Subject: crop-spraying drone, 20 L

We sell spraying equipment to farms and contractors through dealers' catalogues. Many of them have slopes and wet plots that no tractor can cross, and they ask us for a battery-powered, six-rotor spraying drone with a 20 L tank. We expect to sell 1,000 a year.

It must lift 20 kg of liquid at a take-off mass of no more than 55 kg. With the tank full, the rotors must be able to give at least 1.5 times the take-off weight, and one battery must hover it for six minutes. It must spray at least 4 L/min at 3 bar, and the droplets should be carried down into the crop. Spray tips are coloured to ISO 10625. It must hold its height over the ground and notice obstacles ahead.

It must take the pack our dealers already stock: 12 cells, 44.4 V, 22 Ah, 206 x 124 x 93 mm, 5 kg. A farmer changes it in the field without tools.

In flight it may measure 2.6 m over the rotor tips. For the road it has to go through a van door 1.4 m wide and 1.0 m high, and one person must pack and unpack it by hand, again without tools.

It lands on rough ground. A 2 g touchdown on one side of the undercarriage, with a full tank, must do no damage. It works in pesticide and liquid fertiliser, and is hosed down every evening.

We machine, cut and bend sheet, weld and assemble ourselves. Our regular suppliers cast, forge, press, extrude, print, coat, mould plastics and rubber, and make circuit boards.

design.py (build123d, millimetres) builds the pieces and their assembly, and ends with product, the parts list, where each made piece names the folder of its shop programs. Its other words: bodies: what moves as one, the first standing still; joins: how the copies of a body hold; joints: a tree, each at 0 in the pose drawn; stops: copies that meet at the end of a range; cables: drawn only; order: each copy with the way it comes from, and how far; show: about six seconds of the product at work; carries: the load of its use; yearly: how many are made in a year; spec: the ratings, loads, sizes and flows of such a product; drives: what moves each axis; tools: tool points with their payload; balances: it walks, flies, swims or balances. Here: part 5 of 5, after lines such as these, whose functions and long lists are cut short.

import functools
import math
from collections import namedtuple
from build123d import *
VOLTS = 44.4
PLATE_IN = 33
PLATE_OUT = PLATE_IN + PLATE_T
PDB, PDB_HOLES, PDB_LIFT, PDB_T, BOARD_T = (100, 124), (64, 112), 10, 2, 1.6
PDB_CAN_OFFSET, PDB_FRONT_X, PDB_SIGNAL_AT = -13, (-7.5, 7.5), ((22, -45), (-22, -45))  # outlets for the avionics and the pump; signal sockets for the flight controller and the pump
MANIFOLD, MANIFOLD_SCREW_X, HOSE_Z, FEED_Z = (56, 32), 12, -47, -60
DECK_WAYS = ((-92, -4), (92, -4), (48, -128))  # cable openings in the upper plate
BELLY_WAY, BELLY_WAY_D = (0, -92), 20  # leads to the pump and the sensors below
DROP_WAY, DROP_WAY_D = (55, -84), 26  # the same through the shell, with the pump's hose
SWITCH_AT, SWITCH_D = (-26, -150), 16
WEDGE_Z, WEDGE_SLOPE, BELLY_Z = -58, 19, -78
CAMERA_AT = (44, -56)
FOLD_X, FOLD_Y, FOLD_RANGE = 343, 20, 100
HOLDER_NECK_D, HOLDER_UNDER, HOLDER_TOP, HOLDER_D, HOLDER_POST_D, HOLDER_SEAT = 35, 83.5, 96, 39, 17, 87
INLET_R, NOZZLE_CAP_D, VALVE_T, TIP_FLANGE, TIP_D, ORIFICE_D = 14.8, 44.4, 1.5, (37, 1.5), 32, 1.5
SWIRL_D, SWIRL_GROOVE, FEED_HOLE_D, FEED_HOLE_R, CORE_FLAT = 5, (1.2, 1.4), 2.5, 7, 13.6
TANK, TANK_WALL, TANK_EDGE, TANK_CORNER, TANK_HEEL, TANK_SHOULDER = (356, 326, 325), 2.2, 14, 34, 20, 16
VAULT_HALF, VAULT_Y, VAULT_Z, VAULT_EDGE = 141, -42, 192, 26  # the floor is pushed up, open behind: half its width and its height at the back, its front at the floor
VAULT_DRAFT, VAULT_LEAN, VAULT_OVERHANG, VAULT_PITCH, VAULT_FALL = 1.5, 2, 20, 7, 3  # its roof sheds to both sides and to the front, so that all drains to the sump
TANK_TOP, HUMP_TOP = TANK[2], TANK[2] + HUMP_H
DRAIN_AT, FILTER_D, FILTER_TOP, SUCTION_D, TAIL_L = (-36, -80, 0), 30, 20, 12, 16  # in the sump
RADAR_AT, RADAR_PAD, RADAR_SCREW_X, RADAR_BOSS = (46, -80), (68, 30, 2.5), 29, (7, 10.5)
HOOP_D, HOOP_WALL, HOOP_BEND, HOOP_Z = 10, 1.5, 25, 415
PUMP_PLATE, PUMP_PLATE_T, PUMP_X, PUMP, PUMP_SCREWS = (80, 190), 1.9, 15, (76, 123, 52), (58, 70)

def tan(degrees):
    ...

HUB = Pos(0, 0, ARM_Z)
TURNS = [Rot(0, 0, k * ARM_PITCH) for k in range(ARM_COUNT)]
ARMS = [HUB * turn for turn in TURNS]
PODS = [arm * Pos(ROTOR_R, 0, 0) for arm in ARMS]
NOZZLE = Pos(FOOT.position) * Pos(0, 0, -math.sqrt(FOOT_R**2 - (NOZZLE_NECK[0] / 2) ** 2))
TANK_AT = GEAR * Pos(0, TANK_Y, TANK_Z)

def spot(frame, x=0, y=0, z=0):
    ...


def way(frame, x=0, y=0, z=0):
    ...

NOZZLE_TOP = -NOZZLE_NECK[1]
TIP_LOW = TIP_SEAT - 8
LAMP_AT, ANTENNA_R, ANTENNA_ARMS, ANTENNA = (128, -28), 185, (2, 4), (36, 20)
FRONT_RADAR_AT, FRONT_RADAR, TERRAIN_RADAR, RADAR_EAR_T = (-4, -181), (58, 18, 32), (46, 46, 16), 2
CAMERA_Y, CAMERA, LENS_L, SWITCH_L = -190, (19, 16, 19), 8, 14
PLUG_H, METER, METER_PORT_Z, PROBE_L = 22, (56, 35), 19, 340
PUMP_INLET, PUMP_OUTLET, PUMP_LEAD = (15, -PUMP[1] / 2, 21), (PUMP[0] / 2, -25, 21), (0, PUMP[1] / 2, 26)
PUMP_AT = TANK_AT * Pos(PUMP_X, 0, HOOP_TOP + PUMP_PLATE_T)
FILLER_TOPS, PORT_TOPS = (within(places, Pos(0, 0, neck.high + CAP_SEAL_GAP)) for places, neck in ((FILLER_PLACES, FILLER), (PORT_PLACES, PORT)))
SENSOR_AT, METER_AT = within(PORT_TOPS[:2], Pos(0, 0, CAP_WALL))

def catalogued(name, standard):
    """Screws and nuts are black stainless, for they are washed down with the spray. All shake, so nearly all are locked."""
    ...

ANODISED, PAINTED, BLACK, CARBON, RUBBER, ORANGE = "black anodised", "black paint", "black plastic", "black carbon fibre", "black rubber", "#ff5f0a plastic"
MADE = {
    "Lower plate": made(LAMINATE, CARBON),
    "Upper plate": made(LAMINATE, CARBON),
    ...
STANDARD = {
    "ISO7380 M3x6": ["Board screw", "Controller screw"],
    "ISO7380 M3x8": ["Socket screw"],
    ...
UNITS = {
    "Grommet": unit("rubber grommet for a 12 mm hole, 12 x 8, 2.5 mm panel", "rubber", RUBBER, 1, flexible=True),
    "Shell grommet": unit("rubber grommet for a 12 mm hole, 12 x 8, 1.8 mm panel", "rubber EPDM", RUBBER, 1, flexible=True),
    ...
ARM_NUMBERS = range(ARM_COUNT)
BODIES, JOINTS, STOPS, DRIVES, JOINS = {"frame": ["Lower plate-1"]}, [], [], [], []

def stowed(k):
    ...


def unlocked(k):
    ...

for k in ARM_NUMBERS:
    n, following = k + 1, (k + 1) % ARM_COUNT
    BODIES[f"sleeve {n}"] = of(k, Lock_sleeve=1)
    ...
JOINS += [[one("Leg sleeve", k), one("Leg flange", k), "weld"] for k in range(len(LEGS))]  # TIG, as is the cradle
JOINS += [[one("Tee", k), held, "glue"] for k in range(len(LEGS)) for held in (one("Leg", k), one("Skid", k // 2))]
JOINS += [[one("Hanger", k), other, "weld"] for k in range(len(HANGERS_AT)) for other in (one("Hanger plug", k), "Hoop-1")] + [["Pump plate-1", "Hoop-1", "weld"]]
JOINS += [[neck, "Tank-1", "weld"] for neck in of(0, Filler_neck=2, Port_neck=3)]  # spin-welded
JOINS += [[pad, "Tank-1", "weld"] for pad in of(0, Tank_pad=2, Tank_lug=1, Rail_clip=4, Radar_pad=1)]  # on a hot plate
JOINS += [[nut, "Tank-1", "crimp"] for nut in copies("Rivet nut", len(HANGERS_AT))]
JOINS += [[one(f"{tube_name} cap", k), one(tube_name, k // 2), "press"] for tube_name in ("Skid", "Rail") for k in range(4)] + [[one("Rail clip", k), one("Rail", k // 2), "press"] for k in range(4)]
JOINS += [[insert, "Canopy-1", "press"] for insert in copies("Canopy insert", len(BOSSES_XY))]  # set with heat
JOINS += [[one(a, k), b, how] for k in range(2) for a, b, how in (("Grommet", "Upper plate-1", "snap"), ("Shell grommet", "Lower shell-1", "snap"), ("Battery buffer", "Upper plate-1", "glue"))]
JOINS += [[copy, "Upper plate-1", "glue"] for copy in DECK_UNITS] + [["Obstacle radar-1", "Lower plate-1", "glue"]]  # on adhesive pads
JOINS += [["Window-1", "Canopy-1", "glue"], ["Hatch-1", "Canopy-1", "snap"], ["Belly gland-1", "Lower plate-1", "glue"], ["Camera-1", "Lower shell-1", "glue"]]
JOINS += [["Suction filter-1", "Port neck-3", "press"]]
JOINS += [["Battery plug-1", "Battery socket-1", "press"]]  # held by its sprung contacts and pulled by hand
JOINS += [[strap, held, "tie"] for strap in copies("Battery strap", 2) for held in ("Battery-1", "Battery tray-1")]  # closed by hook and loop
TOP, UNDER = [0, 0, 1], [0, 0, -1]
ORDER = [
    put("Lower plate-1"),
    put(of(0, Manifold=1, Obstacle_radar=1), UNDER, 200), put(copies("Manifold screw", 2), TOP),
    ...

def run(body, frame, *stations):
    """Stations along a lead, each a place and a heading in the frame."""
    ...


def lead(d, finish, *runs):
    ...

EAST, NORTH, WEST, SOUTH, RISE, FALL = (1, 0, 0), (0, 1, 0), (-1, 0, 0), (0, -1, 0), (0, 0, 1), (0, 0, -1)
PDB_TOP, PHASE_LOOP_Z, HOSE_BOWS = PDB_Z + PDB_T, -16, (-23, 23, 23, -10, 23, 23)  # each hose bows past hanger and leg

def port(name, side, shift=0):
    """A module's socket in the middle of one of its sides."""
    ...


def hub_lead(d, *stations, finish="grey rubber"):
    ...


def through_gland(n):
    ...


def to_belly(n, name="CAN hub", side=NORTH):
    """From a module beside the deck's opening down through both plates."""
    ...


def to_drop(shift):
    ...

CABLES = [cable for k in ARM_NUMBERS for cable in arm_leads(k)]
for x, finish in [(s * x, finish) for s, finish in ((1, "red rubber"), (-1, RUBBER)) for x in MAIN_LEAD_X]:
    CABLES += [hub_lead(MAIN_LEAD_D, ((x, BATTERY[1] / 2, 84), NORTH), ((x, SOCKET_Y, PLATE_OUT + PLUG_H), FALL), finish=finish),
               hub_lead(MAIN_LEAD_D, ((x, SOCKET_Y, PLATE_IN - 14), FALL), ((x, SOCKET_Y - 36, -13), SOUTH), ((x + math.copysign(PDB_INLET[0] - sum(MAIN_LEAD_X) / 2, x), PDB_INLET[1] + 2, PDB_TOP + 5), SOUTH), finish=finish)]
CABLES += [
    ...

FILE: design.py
    hub_lead(3, (port("CAN hub", NORTH, 14), NORTH), (port("Radio", SOUTH, -14), NORTH)),
    hub_lead(4, (port("Power module", NORTH, -13), NORTH), (port("RTK receiver", SOUTH, 13), NORTH)),
    hub_lead(2.5, (port("RTK receiver", EAST), EAST), ((-67, 30, PLATE_OUT + 16), SOUTH), ((-67, -98, PLATE_OUT + 19), SOUTH), (port("Flight controller", WEST, -12), EAST)),
    hub_lead(2, (port("CAN hub", EAST, -6), EAST), ((LAMP_AT[0], LAMP_AT[1] - 10, PLATE_OUT + 6), NORTH)),
    hub_lead(2.5, (port("RTK receiver", NORTH), NORTH), (spot(TURNS[2], ANTENNA_R - ANTENNA[0] / 2, 0, PLATE_OUT + 6), way(TURNS[2], x=1)), finish=RUBBER),
    hub_lead(2.5, (port("RTK receiver", SOUTH, -12), SOUTH), ((-72, -40, PLATE_OUT + 6), SOUTH), ((-72, -100, PLATE_OUT + 4), SOUTH), (spot(TURNS[4], ANTENNA_R - ANTENNA[0] / 2, 0, PLATE_OUT + 6), way(TURNS[4], x=1)), finish=RUBBER),
    hub_lead(2.5, *to_belly(0), ((FRONT_RADAR_AT[0], FRONT_RADAR_AT[1] + FRONT_RADAR[1] / 2, -54), SOUTH)),
    hub_lead(2.5, *to_belly(1, "Radio", SOUTH), ((CAMERA_AT[0] - 6, CAMERA_Y + CAMERA[1], CAMERA_AT[1]), SOUTH)),
    lead(2.5, "grey rubber", run("frame", HUB, *to_belly(2), *to_drop(0)),
         run("frame", TANK_AT, ((98, 10, HOOP_Z + 28), NORTH), ((80, 112, HOOP_Z + 8), (-0.3, 1, -1)), *[((RADAR_AT[0], TANK[1] / 2 + 3, z), FALL) for z in (TANK_TOP - 30, VAULT_Z)],
             ((RADAR_AT[0], TANK[1] / 2 - 24, VAULT_Z - 16), SOUTH), ((RADAR_AT[0], VAULT_Y, VAULT_Z - 32), (0, -1, -0.2)), ((RADAR_AT[0], VAULT_Y - 26, 100), (0, tan(VAULT_OVERHANG), -1)),
             ((RADAR_AT[0], VAULT_Y + 4, 4), FALL), ((RADAR_AT[0], RADAR_AT[1] + TERRAIN_RADAR[1] / 2, -10), SOUTH))),
    hub_lead(2, (port("Flight controller", EAST, 18), EAST), ((DECK_WAYS[2][0] + 1, DECK_WAYS[2][1] + 5, PLATE_IN), FALL), ((44, -104, 2), (-0.5, 0.6, -0.6)), *through_gland(7),
             ((SWITCH_AT[0] + 8, SWITCH_AT[1] + 18, -46), (-0.4, -1, 0)), ((*SWITCH_AT, BELLY_Z + SWITCH_L), FALL)),
    lead(2.5, "white rubber", run("frame", HUB, *to_belly(3), *to_drop(3)), run("frame", METER_AT, ((50, -10, 45), FALL), ((METER[0] / 2, -6, METER_PORT_Z), WEST))),
    lead(2, "grey rubber", run("frame", HUB, *to_belly(4), *to_drop(-3)), run("frame", TANK_AT, ((40, -104, HOOP_Z + 36), WEST), ((-84, -108, HOOP_Z - 4), (-1, 0, -0.4))), run("frame", SENSOR_AT, ((0, 0, 13), FALL))),
    lead(4, RUBBER, run("frame", HUB, ((PDB_FRONT_X[1], -PDB[1] / 2, PDB_TOP + 4), SOUTH), *through_gland(0), *to_drop(8)),
         run("frame", PUMP_AT, ((66, 30, 30), NORTH), ((30, PUMP_LEAD[1] + 22, 28), WEST), (PUMP_LEAD, SOUTH))),

    lead(2.5, "grey rubber", run("frame", HUB, ((*PDB_SIGNAL_AT[1], PDB_TOP + 6), SOUTH), ((-22, BELLY_WAY[1] + 4, -14), (1, -0.5, 0)), *through_gland(6), *to_drop(-7)),
         run("frame", PUMP_AT, ((60, 30, 24), NORTH), ((30, PUMP_LEAD[1] + 16, 20), WEST), (Vector(PUMP_LEAD) - (0, 0, 8), SOUTH))),
    lead(SUCTION_D, RUBBER, run("frame", TANK_AT, ((*DRAIN_AT[:2], FILTER_TOP + TAIL_L), (0, -0.2, 1)), ((-24, -122, 150), RISE), ((22, -56, 240), (0.5, 1, 0.6))), run("frame", PORT_TOPS[1], ((0, 0, -2 * TAIL_L), RISE))),
    lead(10, RUBBER, run("frame", METER_AT, ((0, -METER[0] / 2 - 10, METER_PORT_Z), SOUTH)), run("frame", PUMP_AT, ((20, -PUMP_PLATE[1] / 2 - 22, -10), RISE), (PUMP_INLET, NORTH))),
    lead(8, RUBBER, run("frame", PUMP_AT, (PUMP_OUTLET, EAST)), run("frame", HUB, ((DROP_WAY[0] - 2, DROP_WAY[1] + 3, BELLY_Z - 2), (-0.2, 0.3, 1))), run("frame", ARMS[-1], ((MANIFOLD[0] / 2, 0, FEED_Z), WEST))),
]


def all_arms(moves):
    return {joint: value for k in ARM_NUMBERS for joint, value in moves(k).items()}


product = {
    "name": "Agricultural spraying hexacopter, 20 L",
    "yearly": 1000,
    "pieces": {**{name: {"folder": name.lower().replace(" ", "_"), **piece} for name, piece in MADE.items()},
               **{name: catalogued(name, standard) for standard, names in STANDARD.items() for name in names}, **UNITS},
    "bodies": BODIES,
    "joins": JOINS,
    "joints": JOINTS,
    "stops": STOPS,
    "drives": DRIVES,
    "tools": [{"on": "Tank-1", "at": spot(TANK_AT, z=TANK_TOP / 3), "payload_kg": 20}],
    "carries": [{"on": ["Tank-1"], "newtons": 200}],
    "balances": True,
    "cables": CABLES,
    "order": ORDER,
    "show": [
        {"move": all_arms(lambda k: {f"rotor {k + 1}": 1440}), "seconds": 3, "steady": True},
        {"move": all_arms(lambda k: {**stowed(k), f"rotor {k + 1}": 1440 + stowed(k)[f"rotor {k + 1}"], **unlocked(k)}), "seconds": 1.5},
        {"move": all_arms(lambda k: {f"fold {k + 1}": FOLD_RANGE}), "seconds": 1.5},
    ],
    "spec": {
        "grams": 24200,
        "volts": VOLTS,
        "watts": 6600,
        "loads": [{"on": "Blade holder-1", "newtons": 150, "way": TOP, "at": spot(PODS[0], z=HOLDER_TOP)}],  # one rotor's full thrust, 144 N, rounded up
        "flows": [{"of": "water", "bar": 3, "in": spot(PODS[0] * NOZZLE, -INLET_R, 0, NOZZLE_TOP + 1), "out": spot(PODS[0] * NOZZLE, z=TIP_LOW + 0.5), "bore": SWIRL_GROOVE[0]}],  # one nozzle of six; ahead of it run only hoses and bought units
    },
}
